We keep getting asked for a small servo pan-tilt mount, the kind people put on hobby robots and model aircraft to aim a bare board camera. I'd like us to sell one ready assembled, without camera or controller. Plan on 100,000 a year. It's a cheap product and the price decides the sale, so every part and every minute on the bench counts. We have outside moulders and toolmakers, sheet metal, machining and printing shops we can call on, the usual importers of hobby electronics and screws, and our own hand assembly benches.

The cameras are 28 x 28 mm and weigh up to 30 g. Some are bare 1.6 mm boards, others are housed and 8.5 mm thick. They should go in and out without tools. The camera has to look at least 80° to either side, and from 65° up to 65° down, and it should make a quarter turn in under a quarter of a second. Without the camera, the mount must weigh under 50 g, stay under 80 mm tall at every angle, and keep within 55 mm of its upright axis as it swings (leads don't count).

It bolts to decks drilled for four M2 screws on 30 x 26 mm, and customers can reach both sides of the deck. It runs from an ordinary hobby servo controller at 5 V, with the standard three-way 2.54 mm plugs, and must never draw more than 7 W. Expect dry use, indoors and out, with summer heat and the shaking of small motors.

# The design

**What the camera asks of two small servos**

A 9 g servo class with plastic gears would save mass, but shaking works on the gear teeth all the time. I take the 13.4 g metal-gear size: 0.18 N m at stall, about 0.06 N m steadily, and 600°/s unloaded at 4.8 V. Two weigh 27 g, which leaves 23 g of the 50 g for everything else.

- Tilt load: the camera's centre lies up to 20 mm from the tilt axis (a bare board, held up under the hooks), so 0.03 kg × 9.81 × 0.020 m = 0.006 N m. Servo and platform bring it to about 0.007 N m, about a ninth of the steady torque.
- Pan load: the axis is upright, so on a level deck the servo only accelerates the head. The tipping moment matters more. The camera at up to 37 mm from the pan axis gives 0.011 N m, and tilt servo and platform bring it to about 0.015 N m.
- Structure: the real load is a stalled servo, 0.18 N m, not the camera.

**Decisions**

1. **The pan servo hangs shaft down, and its case turns.** With its case fixed in the base and its shaft up, the horn's face is 33 mm above the deck. Add 2 mm of yoke floor and 12 mm for the tilt servo's ears to swing, and the tilt axis is at 47 mm and the top at 79 mm. Hung in the yoke, the servo shares its height with the arms: the tilt axis is at 40.9 mm. The price is that the pan lead moves with the head.

2. **The tilt axis is 17.4 mm in front of the pan axis.** Directly over the pan shaft it would have to be about 7 mm higher to clear the pan servo. In front, the tilt servo's long end swings up and away. The top of the platform's rear rib is √(27.2² + 16.9²) = 32.0 mm from the tilt axis, so the top stays under 73 mm and the sweep is about 50 mm.

3. **The tilt servo rides under the camera, between two arms.** It measures 33 mm from horn face to case bottom. Outside an arm it would nearly double the width; under the plate its case fits between the arms, which stand 30 mm apart. Its horn is fast in the drive arm, so again the case turns. A 5 mm pin on the idler arm carries the other end in a 5.3 mm hole, so the servo's bush isn't left to hold the platform alone. The case clears the idler arm by 0.4 mm.

4. **The servos' own horns make the joints.** Moulding a spline of 20 teeth on 4.8 mm into base and yoke would add fine steel to both tools, and the horns come with the servos anyway.
   - Pan: a trimmed four-arm horn lies in a cross-shaped recess in the base. Its two wider arms take the torque: 0.18 / (2 × 0.008 m) = 11 N each.
   - Tilt: a single-arm horn lies in a rimmed pocket outside the drive arm, with 0.18 / 0.0126 m = 14 N at its end.
   - The small screws only keep the horns seated.

5. **The yoke is split across the tilt axis.** In one piece, the pin and the horn pocket would face opposite ways and need slides, and the servo would need its own screws. Two halves each have a straight pull, and trap the servo by its ears between the screw bosses and a 1.6 mm floor. The ears have 0.2 mm above and below; crush ribs that bite 0.04 mm take up that play. The halves butt on each other, so hardly any of the screws' preload passes through the servo.

6. **Only the pan servo's bush carries the head.** The yoke's underside is 4.1 mm above the cup's rim. A sliding ring there would steady it, but adds friction and a fit to control for a moment of 0.015 N m.

7. **Sprung clips hold the camera.** Screws need tools. The hooks are 25.8 mm apart, so a 28 mm camera bends each clip 1.1 mm. With a rigid root, a clip 1.6 mm thick and 8.7 mm high would strain 1.5 × 1.6 × 1.1 / 8.7² = 3.5 %, too much for ABS. A slot through the plate beside each clip leaves a narrow strip at its root that gives way too, and lets the tool's core form the hook. How much strain that leaves in clip and strip isn't shown. It has to be worked out before release, and the slot lengthened or the hook shortened if it is too much. The force on a clip is still to be tested. A housed camera sits on the plate; a bare board sits between hook and bead, with its edge 7.1 to 8.7 mm above the plate. The end ribs therefore rise 8.7 mm, to the hooks. Ribs 2 mm high would end 5.1 mm below the board, and only friction would keep it from sliding out lengthwise and dropping from a model aircraft. The front rib is just 4 mm wide, which leaves room for the tilt lead's loop.

8. **The leads run free.** A slip ring or hollow shaft isn't worth its cost for half a turn. Both leads lie on edge in the 9 mm trough between pan servo and drive arm and leave over the yoke's rear.

9. **The controller sets the limits.** Tilt runs from 15° to 165° from level. At 15° the two servos are still more than 1.5 mm apart. The tightest spot is near 130°, where the tilt servo's front ear passes the pan servo by about 1.1 mm.

**Making the four mouldings**

All four are black ABS, injection moulded. At 100,000 sets a year steel tools pay, and ABS is cheap, holds its size and is springy enough for the clips.

- Base: pulled along the cup's axis; hollow below to keep the section even.
- Yoke halves: pulled along the tilt axis without slides, and gated at the 3.5 mm side wall so that the thickest section packs last.
- Platform: pulled square to the plate, with two slides for the pivot and screw holes.
- Draft is 1° in general, 0.6° at the cup, ear pockets, posts and pivot ear, and 3° where steel shuts on steel.

**Bought parts**

- Two servos with horns, leads (about 200 mm) and plugs
- Two M2.5 x 5 shaft screws with locking patch, against shaking
- Self-tapping screws: two 2 x 14 (yoke), two 2 x 8 (servo ears), four 1.5 x 5 (pan horn), two 1.5 x 3 (tilt horn)

**Assembly, from the drive arm outward**

1. Trim the four-arm horn, lay it in the base and screw it from below.
2. Screw the single-arm horn to the drive half from inside, before the servo covers the holes.
3. Centre both servos. Push the tilt servo into its horn and fit the shaft screw.
4. Push the pan servo into the drive half, close the idler half over it and drive the two yoke screws.
5. Lower the platform 2.5 mm to the idler side, slide it onto pin and servo ears, and drive the two ear screws.
6. Press the head onto the base's horn and fit the shaft screw through the 6 mm hole below.
7. Lay the leads in the trough and sweep both axes.

To change the pan servo, the mount has to come off the deck. The tilt servo comes out once the platform is off and the yoke is open.

**Check against the brief**

| Target | Verdict |
|---|---|
| 28 x 28 mm camera, 1.6 or 8.5 mm thick, no tools | Met in size; clip strain to be worked out, clip force to be tested |
| 30 g camera | Met: about 0.007 of 0.06 N m |
| 80° to either side | Limits set at 90°, but the 20-tooth spline can sit 9° off centre, so the servo must travel 2 × 89° = 178°; not shown, to be specified and tested |
| 65° up to 65° down | Limits set at 75° each way; likewise needs 2 × 74° = 148° of servo travel |
| Quarter turn in 0.25 s | 0.15 s unloaded; to be tested with camera |
| Under 50 g | Met: 45 g |
| Under 80 mm tall | Met: under 73 mm |
| Within 55 mm of the axis | Met: about 50 mm |
| Four M2 on 30 x 26 mm | Met |
| 5 V, 7 W at most, standard plugs | Plugs met; power just at the limit, 2 × 0.7 A × 5 V = 7 W with both stalled, so the stall current is to be tested; above 0.7 A it takes another servo or a current limiter, which isn't in the model |
| Summer heat and shaking | To be tested; 8.7 mm end ribs stop a bare board lengthwise, over all its 1.6 mm edge. For sunlight the ABS must be a UV-stabilised grade, not yet specified |
| Cheap | Not costed; tools, mouldings, servos and bench time have to be priced before release |

**Weak spots**

- There are no stops. A wrongly set controller can drive one servo into the other. This stays open: yoke and platform need tilt stops, or whoever set the brief must agree to go without, which is still to be asked.
- The servos hold their angle only while powered and pulsed.
- ABS relaxes, so the clips' pinch falls with time and heat. A camera of in-between thickness is held by the pinch alone and wants a pad under it.
- Play in the pan servo's bush shows in the picture.
- Horns and posts give their screws only about one diameter of thread, so the bench needs torque-limited drivers.
- The yoke overhangs the rear deck screws. They go in from below, into nuts on the base.
- The thin arms suit the camera, not a hand that grabs the head.

design.py (build123d, millimetres) builds the pieces and their assembly, and ends with product, the parts list, where each made piece names the folder of its shop programs. Its other words: bodies: what moves as one, the first standing still; joins: how the copies of a body hold; joints: a tree, each at 0 in the pose drawn; cables: drawn only; order: each copy with the way it comes from, and how far; show: about six seconds of the product at work; stands: false if it is held, hung or bolted down; mounted: what a wall, door or bench holds; carries: the load of its use; yearly: how many are made in a year; spec: the ratings, loads, sizes and flows of such a product; drives: what moves each axis; tools: tool points with their payload.

FILE: design.py
"""Two-axis pan-tilt camera mount: four ABS mouldings, two micro servos and their horns."""
import math
from functools import cache

from build123d import *


PAN = 7  # the yoke against the base
TILT = 45  # the platform from level
TILT_LOW, TILT_HIGH = 15, 165  # limits that keep the two servos apart

# Moulding
DRAFT = 1
SEAT_DRAFT = 0.6  # cup, pockets, posts and the pivot ear
SHUT_DRAFT = 3  # faces along which steel shuts on steel
EDGE_R, ROOT_R, LEAD_IN = 0.4, 0.5, 0.3
MARK_DEPTH = 0.08  # ejector marks

# Micro servo, metal gears (MG90S pattern): z is the output's axis, z = 0 the ears' underside, the lead leaves at +x
SERVO_L, SERVO_W, SERVO_NOSE = 22.6, 12, 5.7  # nose: from the axis to the nearer end
SERVO_DOWN, SERVO_UP = 17.2, 4.7
SERVO_MID = SERVO_NOSE - SERVO_L / 2
SERVO_R, SEAM, SERVO_SEAMS = 0.8, 0.15, (-13, -1.5)  # seams of the bottom cap and the gear cover
EARS_L, EAR_T, EAR_R, EAR_PITCH, EAR_HOLE, EAR_SLOT = 32.1, 2.5, 1.2, 27.8, 2.1, 1.1
DIMPLE_D, DIMPLE_DEPTH, EAR_DIMPLE_PITCH, MOTOR_X = 1.8, 0.3, 7.6, -12.4
TOWER_D, TOWER_TOP, SMALL_TOWER_D, SMALL_TOWER_X = 11.2, 11, 5.6, -6.2
SPLINE_D, SPLINE_ROOT, SPLINE_TEETH, SPLINE_TOP = 4.8, 4.3, 20, 14.4
SHAFT_SUNK, SHAFT_PLAY = 3, 0.06  # of the output in its bush
SHAFT_THREAD, SHAFT_THREAD_DEPTH = 2.5, 5
CASE_SCREW_D, CASE_SCREW_L, CASE_HEAD_D, CASE_HEAD_H = 1.2, 19, 2.2, 0.8  # the heads lie flush
CASE_SCREW_INSET = 1.5
WIRE_D, LEAD_Z = 1.1, -13.7
EAR_HOLES = [SERVO_MID - EAR_PITCH / 2, SERVO_MID + EAR_PITCH / 2]
CASE_SCREWS = [(SERVO_MID + i * (SERVO_L / 2 - CASE_SCREW_INSET), j * (SERVO_W / 2 - CASE_SCREW_INSET)) for i in (-1, 1) for j in (-1, 1)]

# Horns, in the servo's coordinates
HORN_FACE, HORN_T, HORN_HUB_D, HORN_HUB_H = 16, 1.6, 6.8, 4.6
HORN_SCREW_SEAT, HORN_SCREW_BORE = 15.3, 4.8
HORN_HOLE, HORN_HOLE_PITCH, HORN_FIRST_HOLE = 1.1, 2, 4.6
HORN_TIP, HORN_TIP_R = 12.6, 2  # single arm: centre and radius of its end
HORN_RING_D, HORN_RING_H = 6.4, 0.2  # single arm: the ring round its centre screw
CROSS_REACH, CROSS_ROOT_W, CROSS_END_W, CROSS_SHORT_W = 9.8, 5, 4.2, 3.8  # four-arm horn, as trimmed
HORN_PLAY = 0.1  # a side, in recess and pocket; the horn screws take it up

# Base: the pan axis is x = y = 0; M2 host screws on 30 x 26. The yoke overhangs the rear pair,
# which are driven from under the host, into nuts laid on the base
BASE_L, BASE_W, BASE_H, BASE_R, BASE_X = 37, 33, 3, 3, 4.2
HOST_PITCH, HOST_HOLE, HOST_BORE, HOST_BORE_DEPTH = (30, 26), 2.4, 4.2, 1.4
BASE_HOLLOW, BASE_RIM, BASE_PAD_R = 1.1, 1.2, 3
CUP_D, CUP_WALL, CUP_TOP = 23.4, 1.1, 10.6
CUP_FLOOR, CUP_RIB_T, CUP_RIB_H = BASE_H, 1, 1.4
CUP_MARK_R, CUP_MARK_D = 7.9, 3
ACCESS_HOLE, CROSS_SCREW_R = 6, 8
SMALL_CLEAR, SMALL_BORE, SMALL_GRIP = 1.8, 3.1, 1.4  # for the 1.5 screws of the horns; grip: the wall under a head
CROSS_SCREW_SEAT = CUP_FLOOR - SMALL_GRIP

# Yoke: the tilt axis is x = z = 0, the halves butt at y = 0; the outline is given there and draws in toward the arms
ARM_IN, ARM_OUT, ARM_TIP_R = 15, 17, 5
YOKE_FRONT, YOKE_REAR, YOKE_BOTTOM = -5, -41, -26.2
YOKE_MID = (YOKE_FRONT + YOKE_REAR) / 2
ARM_KNEE, ARM_KNEE_R, ARM_NECK_R, ARM_HEEL_Z = (-15, 3.3), 4, 1.5, -16
TRAY_HALF, TRAY_TOP, TRAY_R = 9.6, -18.3, 2
FLARE_FOOT, FLARE_TOP_Z = (12.5, -18.2), -13.6  # outside
DECK_Z, DECK_HALF, FLARE_IN_Z = -16.9, 10.7, -13.2  # inside
DECK_EDGE_Z = DECK_Z + DECK_HALF * math.tan(math.radians(SHUT_DRAFT))  # the deck rises from the split, where the tool shuts
DECK_BEVEL = (2, 0.8)  # at both ends: length and fall
WINDOW_FRONT, WINDOW_REAR, WINDOW_TOP, WINDOW_SILL = -10.3, -27.9, -3.4, -12.8
WINDOW = [(WINDOW_FRONT, WINDOW_TOP), (ARM_KNEE[0], WINDOW_TOP), (WINDOW_REAR, WINDOW_SILL), (WINDOW_FRONT, WINDOW_SILL)]
POCKET_L, POCKET_W = SERVO_L + 0.2, SERVO_W + 0.2  # at the side walls
END_WALL, END_ROOF, END_FLOOR, END_DEPTH = 1.3, -18.2, -24.6, 6.4  # the pockets for the pan servo's ears
CRUSH_PITCH, CRUSH_T, CRUSH_RAMP, CRUSH = 30, 0.8, (1, 2.5), 0.04  # ribs that lead the ears in, and bite on their faces and edges
BOSS_D, BOSS_Z, BOSS_PITCH = 4.6, -19.4, 29.4
SPIGOT_D, SPIGOT_H, SPIGOT_PLAY, SOCKET_LEAD_IN = 3.4, 1.2, 0.2, 0.2
RELIEF_D, RELIEF_DEPTH = 2.1, SPIGOT_H + 0.3  # the screw passes through the spigot, and first bites in the full boss
PILOT, CLEAR, HEAD_BORE, YOKE_SCREW_SEAT = 1.6, 2.2, 4.1, 7.6  # for the 2.0 screws
PILOT_DEPTH = 7.4
GATE_PAD = (3.4, 2.2)
LIP_T, LIP_H, LIP_TOP, LIP_PLAY = 0.5, 0.7, -22, 0.2
GUSSET_PITCH, GUSSET_T, GUSSET_H = 14.8, 1.3, 3
PIN_D, PIN_END, PIN_CORE_D, PIN_CORE_DEPTH, SHOULDER_D, SHOULDER_H = 5, 19.6, 2.6, 3.2, 7, 0.3
RIM_T, HUB_HOLE = 1, 7.7  # round the tilt horn, and the mouth of the hole for its hub
ARM_SCREWS = [-(HORN_FIRST_HOLE + k * HORN_HOLE_PITCH) for k in (1, 3)]
ARM_SCREW_SEAT = ARM_OUT - SMALL_GRIP
ARM_MARKS = [(-7.7, -7.2, 3.6), (-16, -0.8, 3.6), (-27.8, -9.4, 3.4)]  # x, z, diameter
HUB_MARK, HUB_MARK_D = (-4, 2.9), 1.8
PIN_MARK_X, PIN_MARK_D, WALL_MARK_PITCH, WALL_MARK_D = -5.6, 3, 16, 4.6
BOSSES = [(YOKE_MID + k * BOSS_PITCH / 2, BOSS_Z) for k in (-1, 1)]

# The two axes
PAN_EARS_Z = -21.9  # in the yoke: the ears lie between the screw bosses and the floor
TILT_X = -(YOKE_MID - SERVO_MID)
TILT_Z = CUP_FLOOR + HORN_FACE - PAN_EARS_Z
TILT_EARS_Y = ARM_OUT + HORN_T - HORN_FACE

# Platform: the tilt axis is x = z = 0, the camera looks along +z
# The clips pinch a 28 x 28 camera: one 8.5 thick between plate and hooks, or a bare 1.6 board between the beads and the hooks
CAMERA, BOARD_T, PINCH, CAMERA_PLAY = 28, 1.6, 0.4, 0.3  # pinch: a side, under the hooks; play: between the end ribs
PLATE_UNDER, PLATE_T, PLATE_Y, PLATE_HALF, PLATE_R = 6.2, 2, -1.6, 17.2, 8
PLATE_TOP = PLATE_UNDER + PLATE_T
PLATE_REAR, PLATE_STEP, PLATE_FRONT, TONGUE_HALF, TONGUE_R = -28.6, -0.4, 8.6, 12.6, 1.5
CLIP_X, CLIP_W, CLIP_H, CLIP_IN, SLOT_IN = -11.8, 15.2, 11.3, 14.5, 11
CLIP_T, CLIP_LEAN, CLIP_LAND, CLIP_FOOT = 1.3, 4, 0.6, (0.4, 1.5)
HOOK, HOOK_LAND, HOOK_Z = 0.7, 0.4, PLATE_TOP + 8.7
BEAD, BEAD_RAMP, BEAD_TAIL = 0.25, 0.3, 1.5  # its ramp wedges a board up against the hook; it strips off the core
RIB_T, RIB_H = 1.4, HOOK_Z - PLATE_TOP  # up to the hooks, to stop a bare board too
RIB_PITCH = CAMERA + CAMERA_PLAY + RIB_T
RIBS = [(CLIP_X - RIB_PITCH / 2, PLATE_Y, 15), (CLIP_X + RIB_PITCH / 2, 0.2, 4)]  # x, y, length; the front one leaves room for the tilt lead
NOTCH_X, NOTCH_Y, NOTCH_W = 5.1, -9.2, 4.2
FINGER_X, FINGER_T, FINGER_W, FINGER_H, FINGER_DRAFT = 6.2, 1.5, 1.5, 4.8, 2.2
BARB, BARB_Z = 0.9, PLATE_TOP + 3
POST_T, POST_R, POST_HEEL, POST_NOSE = 2, 2.3, -26, 9.8
POST_Y = TILT_EARS_Y + 0.04  # at the root; with its draft the face meets the servo's ear
LUG_IN, LUG_R, LUG_HEEL, LUG_BLEND, PIN_PLAY = 17.6, 4.4, -13.4, -18.4, 0.3  # the pivot ear
PLATE_MARKS, PLATE_MARK_D = [(-23, -10), (3, -4), (3, 8)], 4.4  # the front pair
INSERT_MARK = (9, 6)  # the tool's insert beside the rear post

# Self-tapping screws: diameter and length. The points of ear and pan horn screws pass right out, so that the full thread
# holds in all the thickness of post and horn
YOKE_SCREW, EAR_SCREW, HORN_SCREW = (2, 14), (2, 8), (1.5, 5)
# The arm screws end inside the tilt horn, and only keep it seated: the pocket bears its torque
ARM_SCREW, ARM_SCREW_POINT = (1.5, 3), 0.5
SHAFT_SCREW_L, SHAFT_HEAD_D, SHAFT_HEAD_H = 5, 4.5, 1.2

# Lead socket: three contacts at 2.54 (JR pattern)
PLUG_L, PLUG_W, PLUG_T, PLUG_PITCH = 14, 7.9, 2.7, 2.54

LOW = (Align.CENTER, Align.CENTER, Align.MIN)
HIGH = (Align.CENTER, Align.CENTER, Align.MAX)
PAST = 50  # of a section that runs right through a piece


def tan(degrees):
    return math.tan(math.radians(degrees))


def tangent(point, centre, radius, hand):
    """Where a line from the point touches the circle, on its left (1) or right (-1) hand."""
    dx, dy = point[0] - centre[0], point[1] - centre[1]
    angle = math.atan2(dy, dx) - hand * math.acos(radius / math.hypot(dx, dy))
    return centre[0] + radius * math.cos(angle), centre[1] + radius * math.sin(angle)


def corners(sketch, *points):
    """The sketch's vertices nearest to the points."""
    return [sketch.vertices().sort_by_distance((*p, 0))[0] for p in points]


def teardrop(grow=0.0):
    """The single-arm horn's outline, its arm toward -x."""
    hub, tip = HORN_HUB_D / 2 + grow, HORN_TIP_R + grow
    lean = (hub - tip) / HORN_TIP
    rise = math.sqrt(1 - lean ** 2)
    with BuildSketch(mode=Mode.PRIVATE) as outline:
        with BuildLine():
            nose = ThreePointArc((-hub * lean, -hub * rise), (hub, 0), (-hub * lean, hub * rise))
            end = ThreePointArc((-HORN_TIP - tip * lean, tip * rise), (-HORN_TIP - tip, 0), (-HORN_TIP - tip * lean, -tip * rise))
            Line(nose @ 1, end @ 0)
            Line(end @ 1, nose @ 0)
        make_face()
    return outline.sketch


def spline(grow=0.0):
    """The servo output's serration: 4.8 mm, 20 teeth."""
    radii = [SPLINE_D / 2 + grow, SPLINE_ROOT / 2 + grow] * SPLINE_TEETH
    with BuildSketch(mode=Mode.PRIVATE) as teeth:
        Polygon(*[Vector(r, 0).rotate(Axis.Z, 180 * k / SPLINE_TEETH) for k, r in enumerate(radii)], align=None)
    return teeth.sketch


def make_base():
    with BuildPart() as base:
        with BuildSketch():
            with Locations((BASE_X, 0)):
                RectangleRounded(BASE_L, BASE_W, BASE_R)
        extrude(amount=BASE_H, taper=DRAFT)
        fillet(base.edges().group_by(Axis.Z)[-1], 0.6)

        # Hollow underside, with a rim and a pad under each host screw
        with BuildSketch() as hollow:
            with Locations((BASE_X, 0)):
                Rectangle(BASE_L - 2 * BASE_RIM, BASE_W - 2 * BASE_RIM)
                with GridLocations(HOST_PITCH[0] + BASE_PAD_R, HOST_PITCH[1] + BASE_PAD_R, 2, 2):
                    RectangleRounded(3 * BASE_PAD_R, 3 * BASE_PAD_R, BASE_PAD_R, mode=Mode.SUBTRACT)
            fillet(hollow.vertices().group_by(Axis.X)[0] + hollow.vertices().group_by(Axis.X)[-1]
                   + hollow.vertices().group_by(Axis.Y)[0] + hollow.vertices().group_by(Axis.Y)[-1], 0.6)
        extrude(amount=BASE_HOLLOW, mode=Mode.SUBTRACT)
        fillet(base.edges().filter_by_position(Axis.Z, BASE_HOLLOW - 0.01, BASE_HOLLOW + 0.01), ROOT_R)

        # Cup
        with Locations((0, 0, BASE_H)):
            Cone(CUP_D / 2, CUP_D / 2 - (CUP_TOP - BASE_H) * tan(SEAT_DRAFT), CUP_TOP - BASE_H, align=LOW)
        fillet([e for e in base.edges().filter_by(GeomType.CIRCLE) if abs(e.radius - CUP_D / 2) < 0.01], ROOT_R)
        inside = CUP_D / 2 - CUP_WALL
        with Locations((0, 0, CUP_FLOOR)):
            Cone(inside, inside + (CUP_TOP - CUP_FLOOR) * tan(SEAT_DRAFT), CUP_TOP - CUP_FLOOR, align=LOW, mode=Mode.SUBTRACT)
        fillet([e for e in base.edges().filter_by(GeomType.CIRCLE) if abs(e.radius - inside) < 0.01], ROOT_R)

        # Four angle ribs leave the cross-shaped recess that keys the horn
        with BuildSketch(Plane.XY.offset(CUP_FLOOR)):
            add(cross(HORN_PLAY + CUP_RIB_T))
            add(cross(HORN_PLAY), mode=Mode.SUBTRACT)
            Circle(inside + 0.4, mode=Mode.INTERSECT)
        extrude(amount=CUP_RIB_H)
        with BuildSketch(Plane.XY.offset(CUP_FLOOR + CUP_RIB_H)):  # lead-in
            add(cross(HORN_PLAY + LEAD_IN))
        with BuildSketch(Plane.XY.offset(CUP_FLOOR + CUP_RIB_H - 2 * LEAD_IN)):
            add(cross(HORN_PLAY - 0.01))
        add(loft(ruled=True, mode=Mode.PRIVATE) & Cylinder(inside - ROOT_R, CUP_TOP, align=LOW, mode=Mode.PRIVATE), mode=Mode.SUBTRACT)
        with Locations((0, 0, CUP_FLOOR)):
            with PolarLocations(CUP_MARK_R, 4, start_angle=45):
                Cylinder(CUP_MARK_D / 2, MARK_DEPTH, align=HIGH, mode=Mode.SUBTRACT)

        with Locations((BASE_X, 0, BASE_H)):
            with GridLocations(*HOST_PITCH, 2, 2):
                CounterBoreHole(HOST_HOLE / 2, HOST_BORE / 2, HOST_BORE_DEPTH)
        Hole(ACCESS_HOLE / 2)
        with Locations(Plane.YX):
            with PolarLocations(CROSS_SCREW_R, 4):
                CounterBoreHole(SMALL_CLEAR / 2, SMALL_BORE / 2, CROSS_SCREW_SEAT)
    return base.part


def cross(grow=0.0):
    """The recess for the four-arm horn, running out through the cup's wall."""
    root, far = CROSS_ROOT_W / 2 + grow, CUP_D / 2
    end = root - (CROSS_ROOT_W - CROSS_END_W) / 2 * (far - root) / (CROSS_REACH - CROSS_ROOT_W / 2)
    quarter = [Vector(far, -end), Vector(far, end), Vector(root, root)]
    with BuildSketch(mode=Mode.PRIVATE) as outline:
        Polygon(*[p.rotate(Axis.Z, 90 * k) for k in range(4) for p in quarter], align=None)
        fillet(outline.vertices().sort_by_distance((0, 0, 0))[:4], 1.5 - grow)
    return outline.sketch


def end_rooms(grow=0.0):
    """The tray's inside at the split, in x and z."""
    with BuildSketch(mode=Mode.PRIVATE) as outline:
        with Locations((YOKE_MID, (END_ROOF + END_FLOOR) / 2)):
            Rectangle(YOKE_FRONT - YOKE_REAR - 2 * END_WALL + 2 * grow, END_ROOF - END_FLOOR + 2 * grow)
        fillet(outline.vertices().group_by(Axis.Y)[0], 0.4 + grow)
    return outline.sketch


def lip(play=0.0):
    """The tongue along the tray's lower corners that lines the halves up, in x and z; with play, its rebate."""
    with BuildSketch(mode=Mode.PRIVATE) as outline:
        add(end_rooms(LIP_T + play))
        add(end_rooms(-play), mode=Mode.SUBTRACT)
        with Locations((YOKE_MID, LIP_TOP + play)):
            Rectangle(50, 10, align=(Align.CENTER, Align.MIN), mode=Mode.SUBTRACT)
            Rectangle(POCKET_L + 1 - 5 * play, 20, mode=Mode.SUBTRACT)
    return outline.sketch


def servo_pocket():
    """The room for the pan servo's case in the half at -y, open above and below."""
    half, wide = POCKET_L / 2, POCKET_L / 2 + POCKET_W / 2 * tan(SHUT_DRAFT)
    with BuildPart(mode=Mode.PRIVATE) as pocket:
        with BuildSketch(Plane.XY.offset(DECK_EDGE_Z)):
            with Locations((YOKE_MID, 0)):
                Polygon((-wide, 0), (-half, -POCKET_W / 2), (half, -POCKET_W / 2), (wide, 0), align=None)
        extrude(amount=40, dir=(0, 0, -1))
    return pocket.part


def deck_bevels():
    """What falls away at the two ends of deck and flare, in the half at -y."""
    length, fall = DECK_BEVEL
    with BuildPart(mode=Mode.PRIVATE) as bevels:
        for end, out in ((YOKE_FRONT, 1), (YOKE_REAR, -1)):
            with BuildSketch(Plane.YZ.offset(end - out * length)):
                Polygon((0, DECK_Z), (0, 0), (-ARM_IN, 0), (-ARM_IN, FLARE_IN_Z), (-DECK_HALF, DECK_EDGE_Z), align=None)
            extrude(amount=PAST, dir=(out * length, 0, -fall))
    return bevels.part


def crush_ribs():
    """A U-shaped rib in each ear pocket of the half at -y, with a ramped mouth."""
    mouth, throat = CRUSH_RAMP
    top, floor, edge = BOSS_Z - BOSS_D / 2 + 0.1, END_FLOOR - 0.1, SERVO_W / 2 - CRUSH
    upper, lower = PAN_EARS_Z, PAN_EARS_Z - EAR_T
    with BuildPart(mode=Mode.PRIVATE) as ribs:
        with BuildSketch(*[Plane.YZ.offset(YOKE_MID + k * CRUSH_PITCH / 2) for k in (-1, 1)]):
            Polygon((-mouth, top), (-END_DEPTH, top), (-END_DEPTH, floor), (-mouth, floor),
                    (-throat, lower), (-edge, lower + CRUSH), (-edge, upper - CRUSH), (-throat, upper), align=None)
        extrude(amount=CRUSH_T / 2, both=True)
    return ribs.part


@cache
def yoke_half():
    """What both halves share, on the -y side."""
    neck, heel = (YOKE_FRONT, -ARM_TIP_R), (YOKE_REAR, ARM_HEEL_Z)
    with BuildPart() as half:
        with BuildSketch(Plane.XZ) as side:
            with BuildLine():
                crown = tangent(ARM_KNEE, (0, 0), ARM_TIP_R, 1)
                Polyline(crown, ARM_KNEE, heel, (YOKE_REAR, YOKE_BOTTOM), (YOKE_FRONT, YOKE_BOTTOM), neck, (0, -ARM_TIP_R))
                ThreePointArc((0, -ARM_TIP_R), (ARM_TIP_R, 0), crown)
            make_face()
            fillet(corners(side, (YOKE_REAR, YOKE_BOTTOM), (YOKE_FRONT, YOKE_BOTTOM)), TRAY_R)
            fillet(corners(side, ARM_KNEE), ARM_KNEE_R)
            fillet(corners(side, neck), ARM_NECK_R)
        extrude(amount=ARM_OUT + 1, taper=DRAFT)

        # Section through tray, deck, flare and arm
        with BuildSketch(Plane.YZ) as section:
            Polygon((0, -30), (0, DECK_Z), (-DECK_HALF, DECK_EDGE_Z), (-ARM_IN, FLARE_IN_Z), (-ARM_IN, 10), (-ARM_OUT, 10),
                    (-ARM_OUT, FLARE_TOP_Z), (-FLARE_FOOT[0], FLARE_FOOT[1]), (-TRAY_HALF, TRAY_TOP), (-TRAY_HALF, -30), align=None)
            fillet(corners(section, (-FLARE_FOOT[0], FLARE_FOOT[1])), ROOT_R)
        extrude(amount=PAST, both=True, mode=Mode.INTERSECT)
        with BuildSketch(Plane.XZ.offset(ARM_OUT)) as window:
            Polygon(*WINDOW, align=None)
            fillet(corners(window, WINDOW[0], WINDOW[3]), 1)
            fillet(corners(window, WINDOW[1], WINDOW[2]), 1.4)
        extrude(amount=ARM_IN - ARM_OUT, taper=DRAFT, mode=Mode.SUBTRACT)
        fillet([e for e in half.edges() if abs(e.center().Y + TRAY_HALF) < 0.01 and e.center().Z < TRAY_TOP - 0.5], 0.6)
        fillet([e for e in half.edges() if abs(e.center().Y + ARM_OUT) < 0.01 and e.center().Z > FLARE_TOP_Z + 0.1], EDGE_R)
        add(deck_bevels(), mode=Mode.SUBTRACT)

        # Two gussets under the flare
        with BuildSketch(*[Plane.YZ.offset(YOKE_MID + k * GUSSET_PITCH / 2) for k in (-1, 1)]):
            Polygon((-TRAY_HALF, TRAY_TOP - GUSSET_H), (-TRAY_HALF, TRAY_TOP + 0.2), (0.3 - FLARE_FOOT[0], TRAY_TOP + 0.2), align=None)
        extrude(amount=GUSSET_T / 2, both=True)

        # Rooms for the pan servo and its ears, round the two screw bosses
        with BuildSketch(Plane.XZ):
            add(end_rooms())
            for (x, z), way in zip(BOSSES, (-1, 1)):
                with Locations((x + way * BOSS_D / 2, z + BOSS_D / 2)):
                    RectangleRounded(2 * BOSS_D, 2 * BOSS_D, BOSS_D / 2, mode=Mode.SUBTRACT)
        extrude(amount=END_DEPTH, taper=SEAT_DRAFT, mode=Mode.SUBTRACT)
        with BuildSketch(Plane.XZ):  # the side wall stands further in between the ears
            with Locations((YOKE_MID, (END_ROOF + END_FLOOR) / 2)):
                Rectangle(POCKET_L, END_ROOF - END_FLOOR + 1)
        extrude(amount=END_DEPTH)
        add(servo_pocket(), mode=Mode.SUBTRACT)
        add(crush_ribs())

        # Flat for trimming the gate, and the ejector marks
        with Locations((YOKE_MID, -POCKET_W / 2, YOKE_BOTTOM)):
            Box(*GATE_PAD, 0.5, align=(Align.CENTER, Align.MAX, Align.MIN))
        with Locations(Plane.XZ.offset(ARM_IN)):
            for x, z, d in ARM_MARKS:
                with Locations((x, z)):
                    Cylinder(d / 2, MARK_DEPTH, align=LOW, mode=Mode.SUBTRACT)
        with Locations(Plane.XZ.offset(POCKET_W / 2)):
            with Locations((YOKE_MID, (DECK_Z + YOKE_BOTTOM) / 2)):
                with GridLocations(WALL_MARK_PITCH, 0, 2, 1):
                    Cylinder(WALL_MARK_D / 2, MARK_DEPTH, align=LOW, mode=Mode.SUBTRACT)
    return half.part


def make_idler_yoke():
    shell = yoke_half()
    with BuildPart() as yoke:
        add(shell)

        # Shouldered pivot pin, cored from the inside
        with Locations(Plane.XZ.offset(ARM_OUT)):
            Cylinder(SHOULDER_D / 2, SHOULDER_H, align=LOW)
            Cylinder(PIN_D / 2, PIN_END - ARM_OUT, align=LOW)
        chamfer(yoke.edges().group_by(Axis.Y)[0], LEAD_IN)
        with Locations(Plane.XZ.offset(ARM_IN)):
            Cone(PIN_CORE_D / 2, PIN_CORE_D / 2 - 0.2, PIN_CORE_DEPTH, align=LOW, mode=Mode.SUBTRACT)
            with Locations((PIN_MARK_X, 0)):
                Cylinder(PIN_MARK_D / 2, MARK_DEPTH, align=LOW, mode=Mode.SUBTRACT)

        # Sockets for the other half's spigots, screw holes and their counterbores
        with Locations(Plane.XZ):
            with Locations(*BOSSES):
                socket = (SPIGOT_D + SPIGOT_PLAY) / 2
                Cylinder(socket, SPIGOT_H + 0.2, align=LOW, mode=Mode.SUBTRACT)
                Cone(socket + SOCKET_LEAD_IN, socket, 2 * SOCKET_LEAD_IN, align=LOW, mode=Mode.SUBTRACT)
                Cone(CLEAR / 2 + 0.1, CLEAR / 2, YOKE_SCREW_SEAT, align=LOW, mode=Mode.SUBTRACT)
                with Locations((0, 0, YOKE_SCREW_SEAT)):
                    Cone(HEAD_BORE / 2, HEAD_BORE / 2 + 8 * tan(DRAFT), 8, align=LOW, mode=Mode.SUBTRACT)
        with BuildSketch(Plane.XZ):
            add(lip(LIP_PLAY))
        extrude(amount=LIP_H + 0.2, mode=Mode.SUBTRACT)
    return yoke.part


def make_drive_yoke():
    shell = mirror(yoke_half(), about=Plane.XZ)
    with BuildPart() as yoke:
        add(shell)

        # Rim round the tilt horn, the hole for its hub, and two screw holes from the inside
        with BuildSketch(Plane.XZ.offset(-ARM_OUT)):
            add(teardrop(HORN_PLAY + RIM_T))
        extrude(amount=-HORN_T)
        fillet(yoke.edges().group_by(Axis.Y)[-1], 0.3)
        with BuildSketch(Plane.XZ.offset(-ARM_OUT - HORN_T)):
            add(teardrop(HORN_PLAY + HORN_T * tan(DRAFT)))
        extrude(amount=HORN_T, taper=DRAFT, mode=Mode.SUBTRACT)
        chamfer(yoke.faces().sort_by(Axis.Y)[-1].inner_wires()[0].edges(), LEAD_IN)
        with Locations(Plane.XZ.offset(-ARM_IN)):
            bore, depth = HORN_HUB_D / 2 + HORN_PLAY, ARM_OUT - ARM_IN
            Cone(bore, HUB_HOLE / 2, depth, align=HIGH, mode=Mode.SUBTRACT)
            with Locations(*[(x, 0) for x in ARM_SCREWS]):
                CounterBoreHole(SMALL_CLEAR / 2, SMALL_BORE / 2, ARM_SCREW_SEAT - ARM_IN, depth)
            with Locations(HUB_MARK):
                Cylinder(HUB_MARK_D / 2, MARK_DEPTH, align=HIGH, mode=Mode.SUBTRACT)

        # Spigots with the relieved pilot holes, and the lip
        with Locations(Plane.XZ):
            with Locations(*BOSSES):
                Cylinder(SPIGOT_D / 2, SPIGOT_H, align=LOW)
        chamfer(yoke.edges().group_by(Axis.Y)[0], LEAD_IN)
        with Locations(Plane.XZ.offset(SPIGOT_H)):
            with Locations(*BOSSES):
                Cone(PILOT / 2 - 0.06, PILOT / 2 + 0.03, SPIGOT_H + PILOT_DEPTH, align=HIGH, mode=Mode.SUBTRACT)
                Cylinder(RELIEF_D / 2, RELIEF_DEPTH, align=HIGH, mode=Mode.SUBTRACT)
        with BuildSketch(Plane.XZ):
            add(lip())
        extrude(amount=LIP_H)
    return yoke.part


def web(outline, face, thickness, root=ROOT_R):
    """A wall under the plate, drafted downward: its outline in x and z, from y = face; its other side has a root radius."""
    side, depth = math.copysign(1, thickness), 20
    lean, back = side * depth * tan(SEAT_DRAFT), face + thickness
    with BuildPart(mode=Mode.PRIVATE) as wall:
        with BuildSketch(Plane.XZ):
            add(outline)
        extrude(amount=PAST, both=True)
        with BuildSketch(Plane.YZ) as section:
            Polygon((face, PLATE_TOP), (face, PLATE_UNDER), (face + lean, PLATE_UNDER - depth), (back - lean, PLATE_UNDER - depth),
                    (back, PLATE_UNDER), (back + side, PLATE_UNDER), (back + side, PLATE_TOP), align=None)
            if root:
                fillet(corners(section, (back, PLATE_UNDER)), root)
        extrude(amount=PAST, both=True, mode=Mode.INTERSECT)
    return wall.part


def lobe(rear, front, x, radius):
    """Outline of a post or ear: from two points under the plate round a hole at (x, 0)."""
    with BuildSketch(mode=Mode.PRIVATE) as outline:
        with BuildLine():
            a, b = tangent((rear, PLATE_UNDER), (x, 0), radius, -1), tangent((front, PLATE_UNDER), (x, 0), radius, 1)
            Polyline(b, (front, PLATE_UNDER), (rear, PLATE_UNDER), a)
            ThreePointArc(a, (x, -radius), b)
        make_face()
    return outline.sketch


def upright(x, width, height, draft):
    """The drafted front and rear faces of what stands on the plate at x."""
    with BuildPart(mode=Mode.PRIVATE) as wedge:
        with BuildSketch(Plane.XZ):
            with Locations((x, PLATE_UNDER)):
                Trapezoid(width, PLATE_T + height, 90 - draft, align=LOW[1:])
        extrude(amount=PAST, both=True)
    return wedge.part


def clip_face(z):
    """A clip's inner face at the height z, from the plate's middle."""
    return CLIP_IN - (CLIP_IN - CAMERA / 2 + PINCH) * (z - PLATE_UNDER) / (HOOK_Z - PLATE_UNDER)


def clip_inside():
    """Up a clip's inner face, over the bead and out to the hook's tip."""
    seat = HOOK_Z - BOARD_T + 0.1
    crest = seat - BEAD_RAMP
    tail = crest - BEAD_TAIL
    return [(clip_face(tail), tail), (clip_face(crest) - BEAD, crest), (clip_face(seat), seat), (clip_face(HOOK_Z), HOOK_Z), (clip_face(HOOK_Z) - HOOK, HOOK_Z)]


def clips():
    """Two hooked clips, each with a lead-in and a thicker foot."""
    top, back, tip = PLATE_TOP + CLIP_H, CLIP_IN + CLIP_T, clip_face(HOOK_Z) - HOOK
    section = [(clip_face(PLATE_TOP), PLATE_TOP), (back + CLIP_FOOT[0], PLATE_TOP), (back, PLATE_TOP + CLIP_FOOT[1]), (back - CLIP_H * tan(CLIP_LEAN), top),
               (back - CLIP_H * tan(CLIP_LEAN) - CLIP_LAND, top), (tip, HOOK_Z + HOOK_LAND), *clip_inside()[::-1]]
    with BuildPart(mode=Mode.PRIVATE) as pair:
        with BuildSketch(Plane.YZ) as outline:
            for side in (-1, 1):
                Polygon(*[(PLATE_Y + side * y, z) for y, z in section], align=None)
            fillet(corners(outline, (PLATE_Y - back, top), (PLATE_Y + back, top)), 0.3)
        extrude(amount=PAST, both=True)
        add(upright(CLIP_X, CLIP_W, CLIP_H, SHUT_DRAFT), mode=Mode.INTERSECT)
    return pair.part


def clip_slots():
    """The room under each hook, which is open to the underside."""
    section = [(SLOT_IN, PLATE_UNDER), (CLIP_IN, PLATE_UNDER), *clip_inside(), (SLOT_IN + 0.1, PLATE_TOP)]
    with BuildPart(mode=Mode.PRIVATE) as slots:
        with BuildSketch(Plane.YZ):
            for side in (-1, 1):
                Polygon(*[(PLATE_Y + side * y, z) for y, z in section], align=None)
        extrude(amount=PAST, both=True)
        add(upright(CLIP_X, CLIP_W, CLIP_H, SHUT_DRAFT), mode=Mode.INTERSECT)
    return slots.part


def fingers():
    """Two barbed fingers beside the notch, which keep a flat camera lead that is slipped in edgewise."""
    top, inner, outer = PLATE_TOP + FINGER_H, NOTCH_W / 2, NOTCH_W / 2 + FINGER_W
    section = [(inner, PLATE_UNDER), (outer, PLATE_UNDER), (outer, PLATE_TOP), (outer - 0.3, top - 0.4), (outer - 0.7, top), (inner - 0.2, top),
               (inner - BARB, BARB_Z + HOOK_LAND), (inner - BARB, BARB_Z), (inner - 0.1, BARB_Z), (inner, PLATE_TOP)]
    with BuildPart(mode=Mode.PRIVATE) as pair:
        with BuildSketch(Plane.YZ):
            for side in (-1, 1):
                Polygon(*[(NOTCH_Y + side * y, z) for y, z in section], align=None)
        extrude(amount=PAST, both=True)
        blade = upright(FINGER_X, FINGER_T, FINGER_H, FINGER_DRAFT)
        add(blade.fillet(ROOT_R, blade.edges().filter_by(Axis.Y).group_by(Axis.Z)[-1]), mode=Mode.INTERSECT)
    return pair.part


def make_platform():
    with BuildPart() as platform:
        with BuildSketch(Plane.XY.offset(PLATE_UNDER)) as plate:
            left, right = PLATE_Y + PLATE_HALF, PLATE_Y - PLATE_HALF
            tongue = [(PLATE_FRONT, PLATE_Y - TONGUE_HALF), (PLATE_FRONT, PLATE_Y + TONGUE_HALF)]
            Polygon((PLATE_REAR, left), (PLATE_REAR, right), (LUG_BLEND, right), (LUG_HEEL, -PIN_END), (PLATE_STEP, -PIN_END),
                    (PLATE_STEP, PLATE_Y - TONGUE_HALF), *tongue, (PLATE_STEP, PLATE_Y + TONGUE_HALF), (PLATE_STEP, left), align=None)
            fillet(corners(plate, (PLATE_REAR, left), (PLATE_REAR, right)), PLATE_R)
            fillet(corners(plate, *tongue, (PLATE_STEP, left)), TONGUE_R)
            fillet(corners(plate, (PLATE_STEP, PLATE_Y - TONGUE_HALF), (PLATE_STEP, PLATE_Y + TONGUE_HALF)), ROOT_R)
        extrude(amount=PLATE_T, taper=DRAFT)
        fillet(platform.edges().group_by(Axis.Z)[-1], 0.3)
        add(clips())
        add(clip_slots(), mode=Mode.SUBTRACT)

        # Ribs that stop the camera at both ends
        for x, y, length in RIBS:
            with BuildSketch(Plane.XY.offset(PLATE_TOP)):
                with Locations((x, y)):
                    RectangleRounded(RIB_T, length, EDGE_R)
            extrude(amount=RIB_H, taper=DRAFT)
            fillet(platform.edges(Select.LAST).group_by(Axis.Z)[-1], 0.2)

        with Locations((NOTCH_X, NOTCH_Y, PLATE_UNDER)):
            Box(PLATE_FRONT - NOTCH_X, NOTCH_W, PLATE_T, align=(Align.MIN, Align.CENTER, Align.MIN), mode=Mode.SUBTRACT)
        add(fingers())

        # Two flat posts for the tilt servo's ears, with pilot holes; the front one stands out past the plate
        rear, front = EAR_HOLES
        flank = POST_R + PLATE_UNDER * tan(DRAFT)
        add(web(lobe(POST_HEEL, rear + flank, rear, POST_R), POST_Y, -POST_T))
        add(web(lobe(front - flank, POST_NOSE, front, POST_R), POST_Y, -POST_T, root=0))
        with Locations(Plane.ZX.offset(POST_Y)):
            with Locations((0, rear), (0, front)):
                Hole(PILOT / 2, POST_T)

        # Pivot ear, which runs on the idler pin
        add(web(lobe(LUG_HEEL, PLATE_STEP, 0, LUG_R), -PIN_END, PIN_END - LUG_IN))
        with Locations(Plane.XZ.offset(PIN_END)):
            Hole((PIN_D + PIN_PLAY) / 2, PIN_END - LUG_IN)

        with Locations(*[(x, y, PLATE_UNDER) for x, y in PLATE_MARKS]):
            Cylinder(PLATE_MARK_D / 2, MARK_DEPTH, align=LOW, mode=Mode.SUBTRACT)
        with Locations((POST_HEEL, POST_Y + EDGE_R, PLATE_UNDER)):
            Box(*INSERT_MARK, MARK_DEPTH, align=Align.MIN, mode=Mode.SUBTRACT)
    return platform.part


def make_servo_case():
    with BuildPart() as case:
        with Locations((SERVO_MID, 0, -SERVO_DOWN)):
            Box(SERVO_L, SERVO_W, SERVO_DOWN + SERVO_UP, align=LOW)
        fillet(case.edges().filter_by(Axis.Z), SERVO_R)
        fillet(case.edges().group_by(Axis.Z)[0] + case.edges().group_by(Axis.Z)[-1], EDGE_R)
        with BuildSketch(*[Plane.XY.offset(z) for z in SERVO_SEAMS]):
            with Locations((SERVO_MID, 0)):
                Rectangle(SERVO_L + 1, SERVO_W + 1)
                RectangleRounded(SERVO_L - 2 * SEAM, SERVO_W - 2 * SEAM, SERVO_R - SEAM, mode=Mode.SUBTRACT)
        extrude(amount=SEAM, mode=Mode.SUBTRACT)

        # Slotted ears, each with two dimples
        with BuildSketch():
            with Locations((SERVO_MID, 0)):
                RectangleRounded(EARS_L, SERVO_W, EAR_R)
                with GridLocations(EAR_PITCH, 0, 2, 1):
                    Circle(EAR_HOLE / 2, mode=Mode.SUBTRACT)
                with GridLocations(EARS_L, 0, 2, 1):
                    Rectangle(EARS_L - EAR_PITCH, EAR_SLOT, mode=Mode.SUBTRACT)
        extrude(amount=EAR_T)
        with Locations((SERVO_MID, 0, EAR_T)):
            with GridLocations(EAR_PITCH, EAR_DIMPLE_PITCH, 2, 2):
                Hole(DIMPLE_D / 2, DIMPLE_DEPTH)

        # Gear tower, the cover of the gear pin, and dimples over that pin and the motor's shaft
        with BuildSketch(Plane.XY.offset(SERVO_UP - EDGE_R)):
            Circle(TOWER_D / 2)
            with Locations((SMALL_TOWER_X / 2, 0)):
                SlotCenterToCenter(-SMALL_TOWER_X, SMALL_TOWER_D)
        extrude(amount=TOWER_TOP - SERVO_UP + EDGE_R)
        fillet(case.edges().group_by(Axis.Z)[-1], EDGE_R)
        with Locations((0, 0, TOWER_TOP)):
            Hole((SPLINE_D + SHAFT_PLAY) / 2, SHAFT_SUNK)
        with Locations((SMALL_TOWER_X, 0, TOWER_TOP), (MOTOR_X, 0, SERVO_UP)):
            Hole(DIMPLE_D / 2, DIMPLE_DEPTH)

        with Locations(Plane.YX.offset(SERVO_DOWN)):
            with Locations(*[(y, x) for x, y in CASE_SCREWS]):
                CounterBoreHole(CASE_SCREW_D / 2, CASE_HEAD_D / 2 + 0.05, CASE_HEAD_H, CASE_HEAD_H + CASE_SCREW_L + 1)
        with Locations((SERVO_NOSE, 0, LEAD_Z)):
            Box(3, 3 * WIRE_D + 0.5, WIRE_D + 0.3, mode=Mode.SUBTRACT)  # where the lead comes out
    return case.part


def make_servo_output():
    with BuildPart() as output:
        with Locations((0, 0, TOWER_TOP - SHAFT_SUNK)):
            Cylinder(SPLINE_D / 2, SHAFT_SUNK + 0.2, align=LOW)
        with BuildSketch(Plane.XY.offset(TOWER_TOP)):
            add(spline())
        extrude(amount=SPLINE_TOP - TOWER_TOP)
        with Locations((0, 0, SPLINE_TOP)):
            tip, height = SPLINE_D / 2 - LEAD_IN, SPLINE_TOP - TOWER_TOP + SHAFT_SUNK
            Cone(tip + height, tip, height, align=HIGH, mode=Mode.INTERSECT)
            Hole(SHAFT_THREAD / 2, SHAFT_THREAD_DEPTH)
    return output.part


def horn(arms, holes, ring=0.0):
    """A horn with these arms on its splined hub; z = 0 is their outer face."""
    with BuildPart(mode=Mode.PRIVATE) as piece:
        with BuildSketch():
            add(arms)
        extrude(amount=-HORN_T)
        Cylinder(HORN_HUB_D / 2, HORN_HUB_H, align=HIGH)
        chamfer(piece.edges().group_by(Axis.Z)[0], LEAD_IN)
        with BuildSketch(Plane.XY.offset(SPLINE_TOP - HORN_FACE)):
            add(spline(0.01))
        extrude(amount=-HORN_HUB_H, mode=Mode.SUBTRACT)
        with Locations((0, 0, -HORN_HUB_H)):  # lead-in for the spline
            Cone(SPLINE_D / 2 + LEAD_IN, SPLINE_ROOT / 2 - 0.1, 2 * LEAD_IN, align=LOW, mode=Mode.SUBTRACT)
        if ring:
            Cone(HORN_RING_D / 2, HORN_RING_D / 2 - ring, ring, align=LOW)
        with Locations((0, 0, ring)):
            CounterBoreHole(SHAFT_THREAD / 2 + 0.1, HORN_SCREW_BORE / 2, ring + HORN_FACE - HORN_SCREW_SEAT)
        with Locations(*holes):
            Hole(HORN_HOLE / 2)
    return piece.part


def make_tilt_horn():
    return horn(teardrop(), [(-HORN_FIRST_HOLE - k * HORN_HOLE_PITCH, 0) for k in range(5)], HORN_RING_H)


def make_pan_horn():
    with BuildSketch() as arms:
        add(cross())
        Rectangle(2 * CROSS_REACH, CROSS_ROOT_W + 3, mode=Mode.INTERSECT)
        SlotOverall(2 * CROSS_REACH, CROSS_SHORT_W, rotation=90)
    return horn(arms.sketch, [Vector(r, 0).rotate(Axis.Z, 90 * k) for k in range(4) for r in (CROSS_SCREW_R - HORN_HOLE_PITCH, CROSS_SCREW_R)])


def screw(d, length, head_d, head_h, point=0.0):
    """A pan head screw with a cross recess; z = 0 is the face under its head."""
    with BuildPart(mode=Mode.PRIVATE) as piece:
        with BuildSketch(Plane.XZ):
            with BuildLine():
                tip = [(0.1 * d, -length), (d / 2, point - length)] if point else [(0.4 * d, -length), (d / 2, 0.1 * d - length)]
                Polyline((0.3 * head_d, head_h), (0, head_h), (0, -length), *tip, (d / 2, 0), (head_d / 2, 0), (head_d / 2, 0.5 * head_h))
                TangentArc((head_d / 2, 0.5 * head_h), (0.3 * head_d, head_h), tangent=(-0.25, 1))
            make_face()
        revolve(axis=Axis.Z)
        with BuildSketch(Plane.XZ, Plane.YZ):
            Polygon((-0.3 * head_d, head_h + 0.1), (-0.1 * head_d, 0.25 * head_h), (0.1 * head_d, 0.25 * head_h), (0.3 * head_d, head_h + 0.1), align=None)
        extrude(amount=0.07 * head_d, both=True, mode=Mode.SUBTRACT)
    return piece.part


def tapping_screw(d, length, point=None):
    return screw(d, length, 1.9 * d, 0.83 * d, point or 0.8 * d)


def make_yoke_screw():
    return tapping_screw(*YOKE_SCREW)


def make_ear_screw():
    return tapping_screw(*EAR_SCREW)


def make_horn_screw():
    return tapping_screw(*HORN_SCREW)


def make_arm_screw():
    return tapping_screw(*ARM_SCREW, ARM_SCREW_POINT)


def make_shaft_screw():
    return screw(SHAFT_THREAD, SHAFT_SCREW_L, SHAFT_HEAD_D, SHAFT_HEAD_H)


def make_servo_case_screw():
    return screw(CASE_SCREW_D, CASE_SCREW_L, CASE_HEAD_D, CASE_HEAD_H)


def make_lead_socket():
    """The wires come in at x = 0; the two bevels key it."""
    with BuildPart() as plug:
        Box(PLUG_L, PLUG_W, PLUG_T, align=(Align.MIN, Align.CENTER, Align.MIN))
        chamfer(plug.edges().filter_by(Axis.X).group_by(Axis.Z)[0], 0.6)
        with GridLocations(0, PLUG_PITCH, 1, 3):
            with Locations((0, 0, PLUG_T / 2)):
                Box(6, 1.8, 1.8, mode=Mode.SUBTRACT)
            with Locations((PLUG_L, 0, PLUG_T / 2)):
                Box(12, 0.9, 0.9, mode=Mode.SUBTRACT)
            with Locations((PLUG_L - 6, 0, PLUG_T)):
                Box(3.5, 1.5, 0.8, mode=Mode.SUBTRACT)
    return plug.part


# Where the links and the servos stand
YOKE = Rot(0, 0, PAN) * Pos(TILT_X, 0, TILT_Z)
PLATFORM = YOKE * Rot(0, TILT, 0)
PAN_SERVO = YOKE * Pos(-TILT_X, 0, PAN_EARS_Z) * Rot(180, 0, 0)
PAN_SHAFT = Pos(0, 0, TILT_Z + PAN_EARS_Z) * Rot(180, 0, 0)
TILT_SERVO = PLATFORM * Pos(0, TILT_EARS_Y, 0) * Rot(-90, 0, 0)
TILT_SHAFT = YOKE * Pos(0, TILT_EARS_Y, 0) * Rot(-90, 0, 0)
CASE_SCREW_PLACES = [Pos(x, y, CASE_HEAD_H - SERVO_DOWN) * Rot(180, 0, 0) for x, y in CASE_SCREWS]
PAN_HORN_SCREWS = [Rot(0, 0, 90 * k) * Pos(CROSS_SCREW_R, 0, CROSS_SCREW_SEAT) * Rot(180, 0, 0) for k in range(4)]
TILT_HORN_SCREWS = [YOKE * Pos(x, ARM_SCREW_SEAT, 0) * Rot(90, 0, 0) for x in ARM_SCREWS]
SOCKETS = [Pos(-52, -58, 0) * Rot(0, 0, 355), Pos(-54, -46, 0) * Rot(0, 0, 350)]  # loose on the bench


def point(place, x=0.0, y=0.0, z=0.0):
    return (place * Pos(x, y, z)).position


def way(place, x=0.0, y=0.0, z=0.0):
    return point(place, x, y, z) - place.position


def lead(body, servo, on_platform, on_yoke, on_bench, socket):
    """The three wires of a flat lead. Its way is rows of a point, the heading there, and the ribbon's twist from lying flat."""
    stations = [(body, servo, ((SERVO_NOSE - 1, 0, LEAD_Z), (1, 0, 0), 180), WIRE_D),
                *[("platform", PLATFORM, row, WIRE_D) for row in on_platform],
                *[("yoke", YOKE, row, WIRE_D) for row in on_yoke],
                *[("base", Location(), row, WIRE_D) for row in on_bench],
                ("base", socket, ((2, 0, PLUG_T / 2), (1, 0, 0), 180), PLUG_PITCH)]
    wires = []
    for k, colour in zip((-1, 0, 1), ("#f5b414", "#e63c14", "#96502d")):  # signal, supply, ground
        through = []
        for on, frame, (place, heading, turn), pitch in stations:
            heading = Vector(heading).normalized()
            across = Vector(0, 0, 1).cross(heading).normalized().rotate(Axis((0, 0, 0), heading), turn)
            through.append([on, list(point(frame, *(Vector(place) + across * k * pitch))), list(way(frame, *heading))])
        wires.append({"d": WIRE_D, "finish": f"{colour} plastic", "through": through})
    return wires

# Both leads, about 200 long, lie on edge in the trough between the pan servo and the drive arm, which keeps them out of the
# platform's and the camera's sweep; they leave over the low rear of the yoke, and their slack on the bench serves the pan range.
# The tilt lead first makes a free loop in front of the plate, which changes its length by 12 over the tilt range.
PAN_LEAD = lead("yoke", PAN_SERVO, [],
                [((-9, 2, -10.2), (2, 4, -3), 45), ((-10.2, 5.9, -13), (-4, 3, -2), 90), ((-17, 7, -14.6), (-1, 0, 0), 90), ((-30, 7.2, -14.6), (-1, 0, 0), 90),
                 ((-41, 6.1, -16.4), (-6, -1, -5), 180), ((-45, 6, -31), (-1, 0, -3), 180)],
                [((-41, 5.5, 1.6), (-9, 2, 0), 160), ((-53, 7, 2.6), (-1, 0, 0), 130), ((-65, 5.5, 3), (-4, -1, 0), 140), ((-77, 1, 2.6), (-3, -2, 0), 145),
                 ((-87, -19, 1.4), (0, -1, 0), 165), ((-78, -46, 1.4), (2, -3, 0), 180)], SOCKETS[0])
TILT_LEAD = lead("platform", TILT_SERVO, [((10.5, -9.5, 5), (3, 7, 5), -10)],
                 [((-1.5, 10, -16), (-9, 9, 4), 70), ((-11, 10.5, -13.5), (-8, 1, -1), 100), ((-21, 8.4, -14.5), (-1, 0, 0), 90), ((-30, 8.8, -14.5), (-1, 0, 0), 90),
                  ((-41, 9.7, -16), (-6, 0, -5), 180), ((-46, 9.8, -28.5), (-1, 0, -3), 180)],
                 [((-42, 4, 4.5), (-9, 0, -2), 160), ((-54, 3.6, 3), (-9, -1, 0), 120), ((-63, 1.8, 3), (-3, -1, 0), 110), ((-72, -4.5, 2.4), (-1, -1, 0), 120),
                  ((-78, -16, 2), (-1, -9, 0), 130), ((-72, -35, 1.4), (2, -3, 0), 170)], SOCKETS[1])

if __name__ == "__main__":
    case, output, case_screw, socket = make_servo_case(), make_servo_output(), make_servo_case_screw(), make_lead_socket()
    shaft_screw, yoke_screw, ear_screw = make_shaft_screw(), make_yoke_screw(), make_ear_screw()
    horn_screw, arm_screw = make_horn_screw(), make_arm_screw()
    assembly = Compound(children=[
        Location() * make_base(),  # Base-1
        YOKE * make_idler_yoke(),  # Idler yoke-1
        YOKE * make_drive_yoke(),  # Drive yoke-1
        PLATFORM * make_platform(),  # Platform-1
        *[servo * case for servo in (PAN_SERVO, TILT_SERVO)],  # Servo case
        *[shaft * output for shaft in (PAN_SHAFT, TILT_SHAFT)],  # Servo output
        *[servo * place * case_screw for servo in (PAN_SERVO, TILT_SERVO) for place in CASE_SCREW_PLACES],  # Servo case screw
        PAN_SHAFT * Pos(0, 0, HORN_FACE) * make_pan_horn(),  # Pan horn-1
        TILT_SHAFT * Pos(0, 0, HORN_FACE) * make_tilt_horn(),  # Tilt horn-1
        *[shaft * Pos(0, 0, HORN_SCREW_SEAT) * shaft_screw for shaft in (PAN_SHAFT, TILT_SHAFT)],  # Shaft screw
        *[place * horn_screw for place in PAN_HORN_SCREWS],  # Horn screw
        *[place * arm_screw for place in TILT_HORN_SCREWS],  # Arm screw
        *[YOKE * Pos(x, -YOKE_SCREW_SEAT, z) * Rot(90, 0, 0) * yoke_screw for x, z in BOSSES],  # Yoke screw
        *[TILT_SERVO * Pos(x, 0, EAR_T) * ear_screw for x in EAR_HOLES],  # Ear screw
        *[place * socket for place in SOCKETS],  # Lead socket
    ])


def copies(name, *numbers):
    return [f"{name}-{n}" for n in numbers]


def tapping(d, length):
    return {"bought": f"TAPPING {d}x{length}", "finish": "blackened steel"}


SERVO = "hobby servo micro 13 g, metal gears, potentiometer feedback, 4.8 to 6 V, 0.18 N m"
MOULDED = {"material": "ABS", "finish": "#2b2a2d plastic"}
PAN_UNIT = ["Servo case-1", "Servo output-1", *copies("Servo case screw", 1, 2, 3, 4)]
TILT_UNIT = ["Servo case-2", "Servo output-2", *copies("Servo case screw", 5, 6, 7, 8)]
DRIVE_SIDE, IDLER_SIDE, UP, DOWN = list(way(YOKE, y=1)), list(way(YOKE, y=-1)), [0, 0, 1], [0, 0, -1]
CAMERA_SEAT = list(point(PLATFORM, CLIP_X, PLATE_Y, PLATE_TOP))

product = {
    "name": "Two-axis servo pan-tilt camera mount",
    "yearly": 100000,
    "pieces": {
        "Base": {"folder": "base", "material": "ABS", "finish": "#19181a plastic"},
        "Idler yoke": {"folder": "idler_yoke", **MOULDED},
        "Drive yoke": {"folder": "drive_yoke", **MOULDED},
        "Platform": {"folder": "platform", **MOULDED},
        "Servo case": {"bought": SERVO, "material": "PC", "finish": "#2c2321 plastic", "grams": 12},
        "Servo output": {"bought": SERVO, "material": "brass", "finish": "brass", "grams": 0.7,
                         "threads": [{"male": False, "d": SHAFT_THREAD, "pitch": 0.45, "from": [0, 0, SPLINE_TOP], "to": [0, 0, SPLINE_TOP - SHAFT_THREAD_DEPTH]}]},
        "Servo case screw": {"bought": SERVO, "material": "steel", "finish": "nickel", "grams": 0.18},
        "Pan horn": {"bought": "micro servo horn, four arms, trimmed, 4.8 mm spline", "material": "PA6", "finish": "black plastic", "grams": 0.3},
        "Tilt horn": {"bought": "micro servo horn, single arm, 4.8 mm spline", "material": "PA6", "finish": "black plastic", "grams": 0.2},
        "Shaft screw": {"bought": "servo horn screw M2.5x5, low pan head, nylon locking patch", "material": "steel", "finish": "nickel", "grams": 0.3,
                        "threads": [{"male": True, "d": SHAFT_THREAD, "pitch": 0.45, "from": [0, 0, 0], "to": [0, 0, -SHAFT_SCREW_L]}]},
        "Horn screw": tapping(*HORN_SCREW),
        "Arm screw": {"bought": "self-tapping screw for plastics {}x{}, pan head, short point".format(*ARM_SCREW), "material": "steel", "finish": "blackened steel", "grams": 0.08,
                      "threads": [{"male": True, "d": ARM_SCREW[0], "pitch": -0.6, "from": [0, 0, 0], "to": [0, 0, -ARM_SCREW[1]]}]},
        "Yoke screw": tapping(*YOKE_SCREW),
        "Ear screw": tapping(*EAR_SCREW),
        "Lead socket": {"bought": "servo lead plug, 3 way, 2.54 mm, keyed, 3 A", "material": "PA6", "finish": "black plastic", "grams": 0.4},
    },
    # Each servo's shaft is fast in its horn, so it is the case that turns. The sockets lie loose, but are listed with the base
    "bodies": {
        "base": ["Base-1", "Pan horn-1", "Servo output-1", "Shaft screw-1", *copies("Horn screw", 1, 2, 3, 4), *copies("Lead socket", 1, 2)],
        "yoke": ["Idler yoke-1", "Drive yoke-1", "Servo case-1", *copies("Servo case screw", 1, 2, 3, 4), *copies("Yoke screw", 1, 2),
                 "Tilt horn-1", "Servo output-2", "Shaft screw-2", *copies("Arm screw", 1, 2)],
        "platform": ["Platform-1", "Servo case-2", *copies("Servo case screw", 5, 6, 7, 8), *copies("Ear screw", 1, 2)],
    },
    # The yoke screws draw the two halves shut on each other; the pan servo is trapped in them by its ears
    "joins": [],
    # The ranges are the controller's limits: the mouldings have no stops
    "joints": [
        {"name": "pan", "type": "hinge", "on": "base", "moves": "yoke", "at": [0, 0, TILT_Z + PAN_EARS_Z - TOWER_TOP], "axis": UP, "range": [-90 - PAN, 90 - PAN]},
        {"name": "tilt", "type": "hinge", "on": "yoke", "moves": "platform", "at": list(YOKE.position), "axis": DRIVE_SIDE, "range": [TILT_LOW - TILT, TILT_HIGH - TILT]},
    ],
    # At 4.8 V a servo stalls at 0.18 N m, and unloaded turns 60 degrees in 0.1 s; the rated torque, a third of stall, is an estimate
    "drives": [
        {"joint": "pan", "by": ["Servo output-1", "Servo case-1"], "rated": 0.06, "peak": 0.18, "speed": 600, "brake": False},
        {"joint": "tilt", "by": ["Servo output-2", "Servo case-2"], "rated": 0.06, "peak": 0.18, "speed": 600, "brake": False},
    ],
    "tools": [{"on": "Platform-1", "at": CAMERA_SEAT, "payload_kg": 0.03}],
    # One rail, 4.8 to 6 V at 2 A, from the user's servo controller through the two lead sockets; cutting it stops both drives.
    # Pan servo: motor, potentiometer and driver board lie in its case; PAN_LEAD from socket 1, 0.7 A stalled.
    # Tilt servo: likewise; TILT_LEAD from socket 2, 0.7 A stalled.
    # Each lead is 28 AWG: brown ground, red supply, yellow 50 Hz pulses. There is no brake, limit switch or stop button.
    "cables": PAN_LEAD + TILT_LEAD,
    # Each servo is driven to the angle at which it is fitted before its spline enters the horn
    "order": [
        {"put": ["Base-1"]},
        {"put": ["Pan horn-1"], "from": UP, "travel": 15},
        {"put": copies("Horn screw", 1, 2, 3, 4), "from": DOWN, "travel": 10},
        # The head is built on the drive half. The platform comes down beside its place, and moves over onto pin and servo ears
        {"group": "head", "steps": [
            {"put": ["Drive yoke-1"]},
            {"put": ["Tilt horn-1"], "from": DRIVE_SIDE, "travel": 10},
            {"put": copies("Arm screw", 1, 2), "from": IDLER_SIDE, "travel": 20},
            {"put": TILT_UNIT, "from": IDLER_SIDE, "travel": 25},
            {"put": ["Shaft screw-2"], "from": DRIVE_SIDE, "travel": 10},
            {"put": PAN_UNIT, "from": IDLER_SIDE, "travel": 25},
            {"put": ["Idler yoke-1"], "from": IDLER_SIDE, "travel": 20},
            {"put": copies("Yoke screw", 1, 2), "from": IDLER_SIDE, "travel": 28},
            {"put": ["Platform-1"], "path": [list(way(PLATFORM, y=LUG_IN - PIN_END - 0.5)), list(way(PLATFORM, z=25))]},
            {"put": copies("Ear screw", 1, 2), "from": DRIVE_SIDE, "travel": 22}]},
        {"put": ["@head"], "from": UP, "travel": 15},
        {"put": ["Shaft screw-1"], "from": DOWN, "travel": 12},
        {"put": copies("Lead socket", 1, 2), "from": UP, "travel": 10},
    ],
    "show": [
        {"move": {"tilt": 90 - TILT}, "seconds": 0.7},
        {"move": {"pan": -80}, "seconds": 1},
        {"move": {"pan": 70}, "seconds": 1.6},
        {"move": {"pan": 20, "tilt": -25}, "seconds": 0.9},
        {"move": {"pan": -30, "tilt": 85}, "seconds": 1.2},
        {"move": {"pan": 0, "tilt": 0}, "seconds": 0.9},
    ],
    "carries": [{"on": ["Platform-1"], "newtons": 0.3}],
    "stands": False,
    "mounted": ["Base-1"],  # by four M2 screws, which the user supplies
    "spec": {"grams": 45, "volts": 5, "watts": 7, "use": "vehicle"},
}
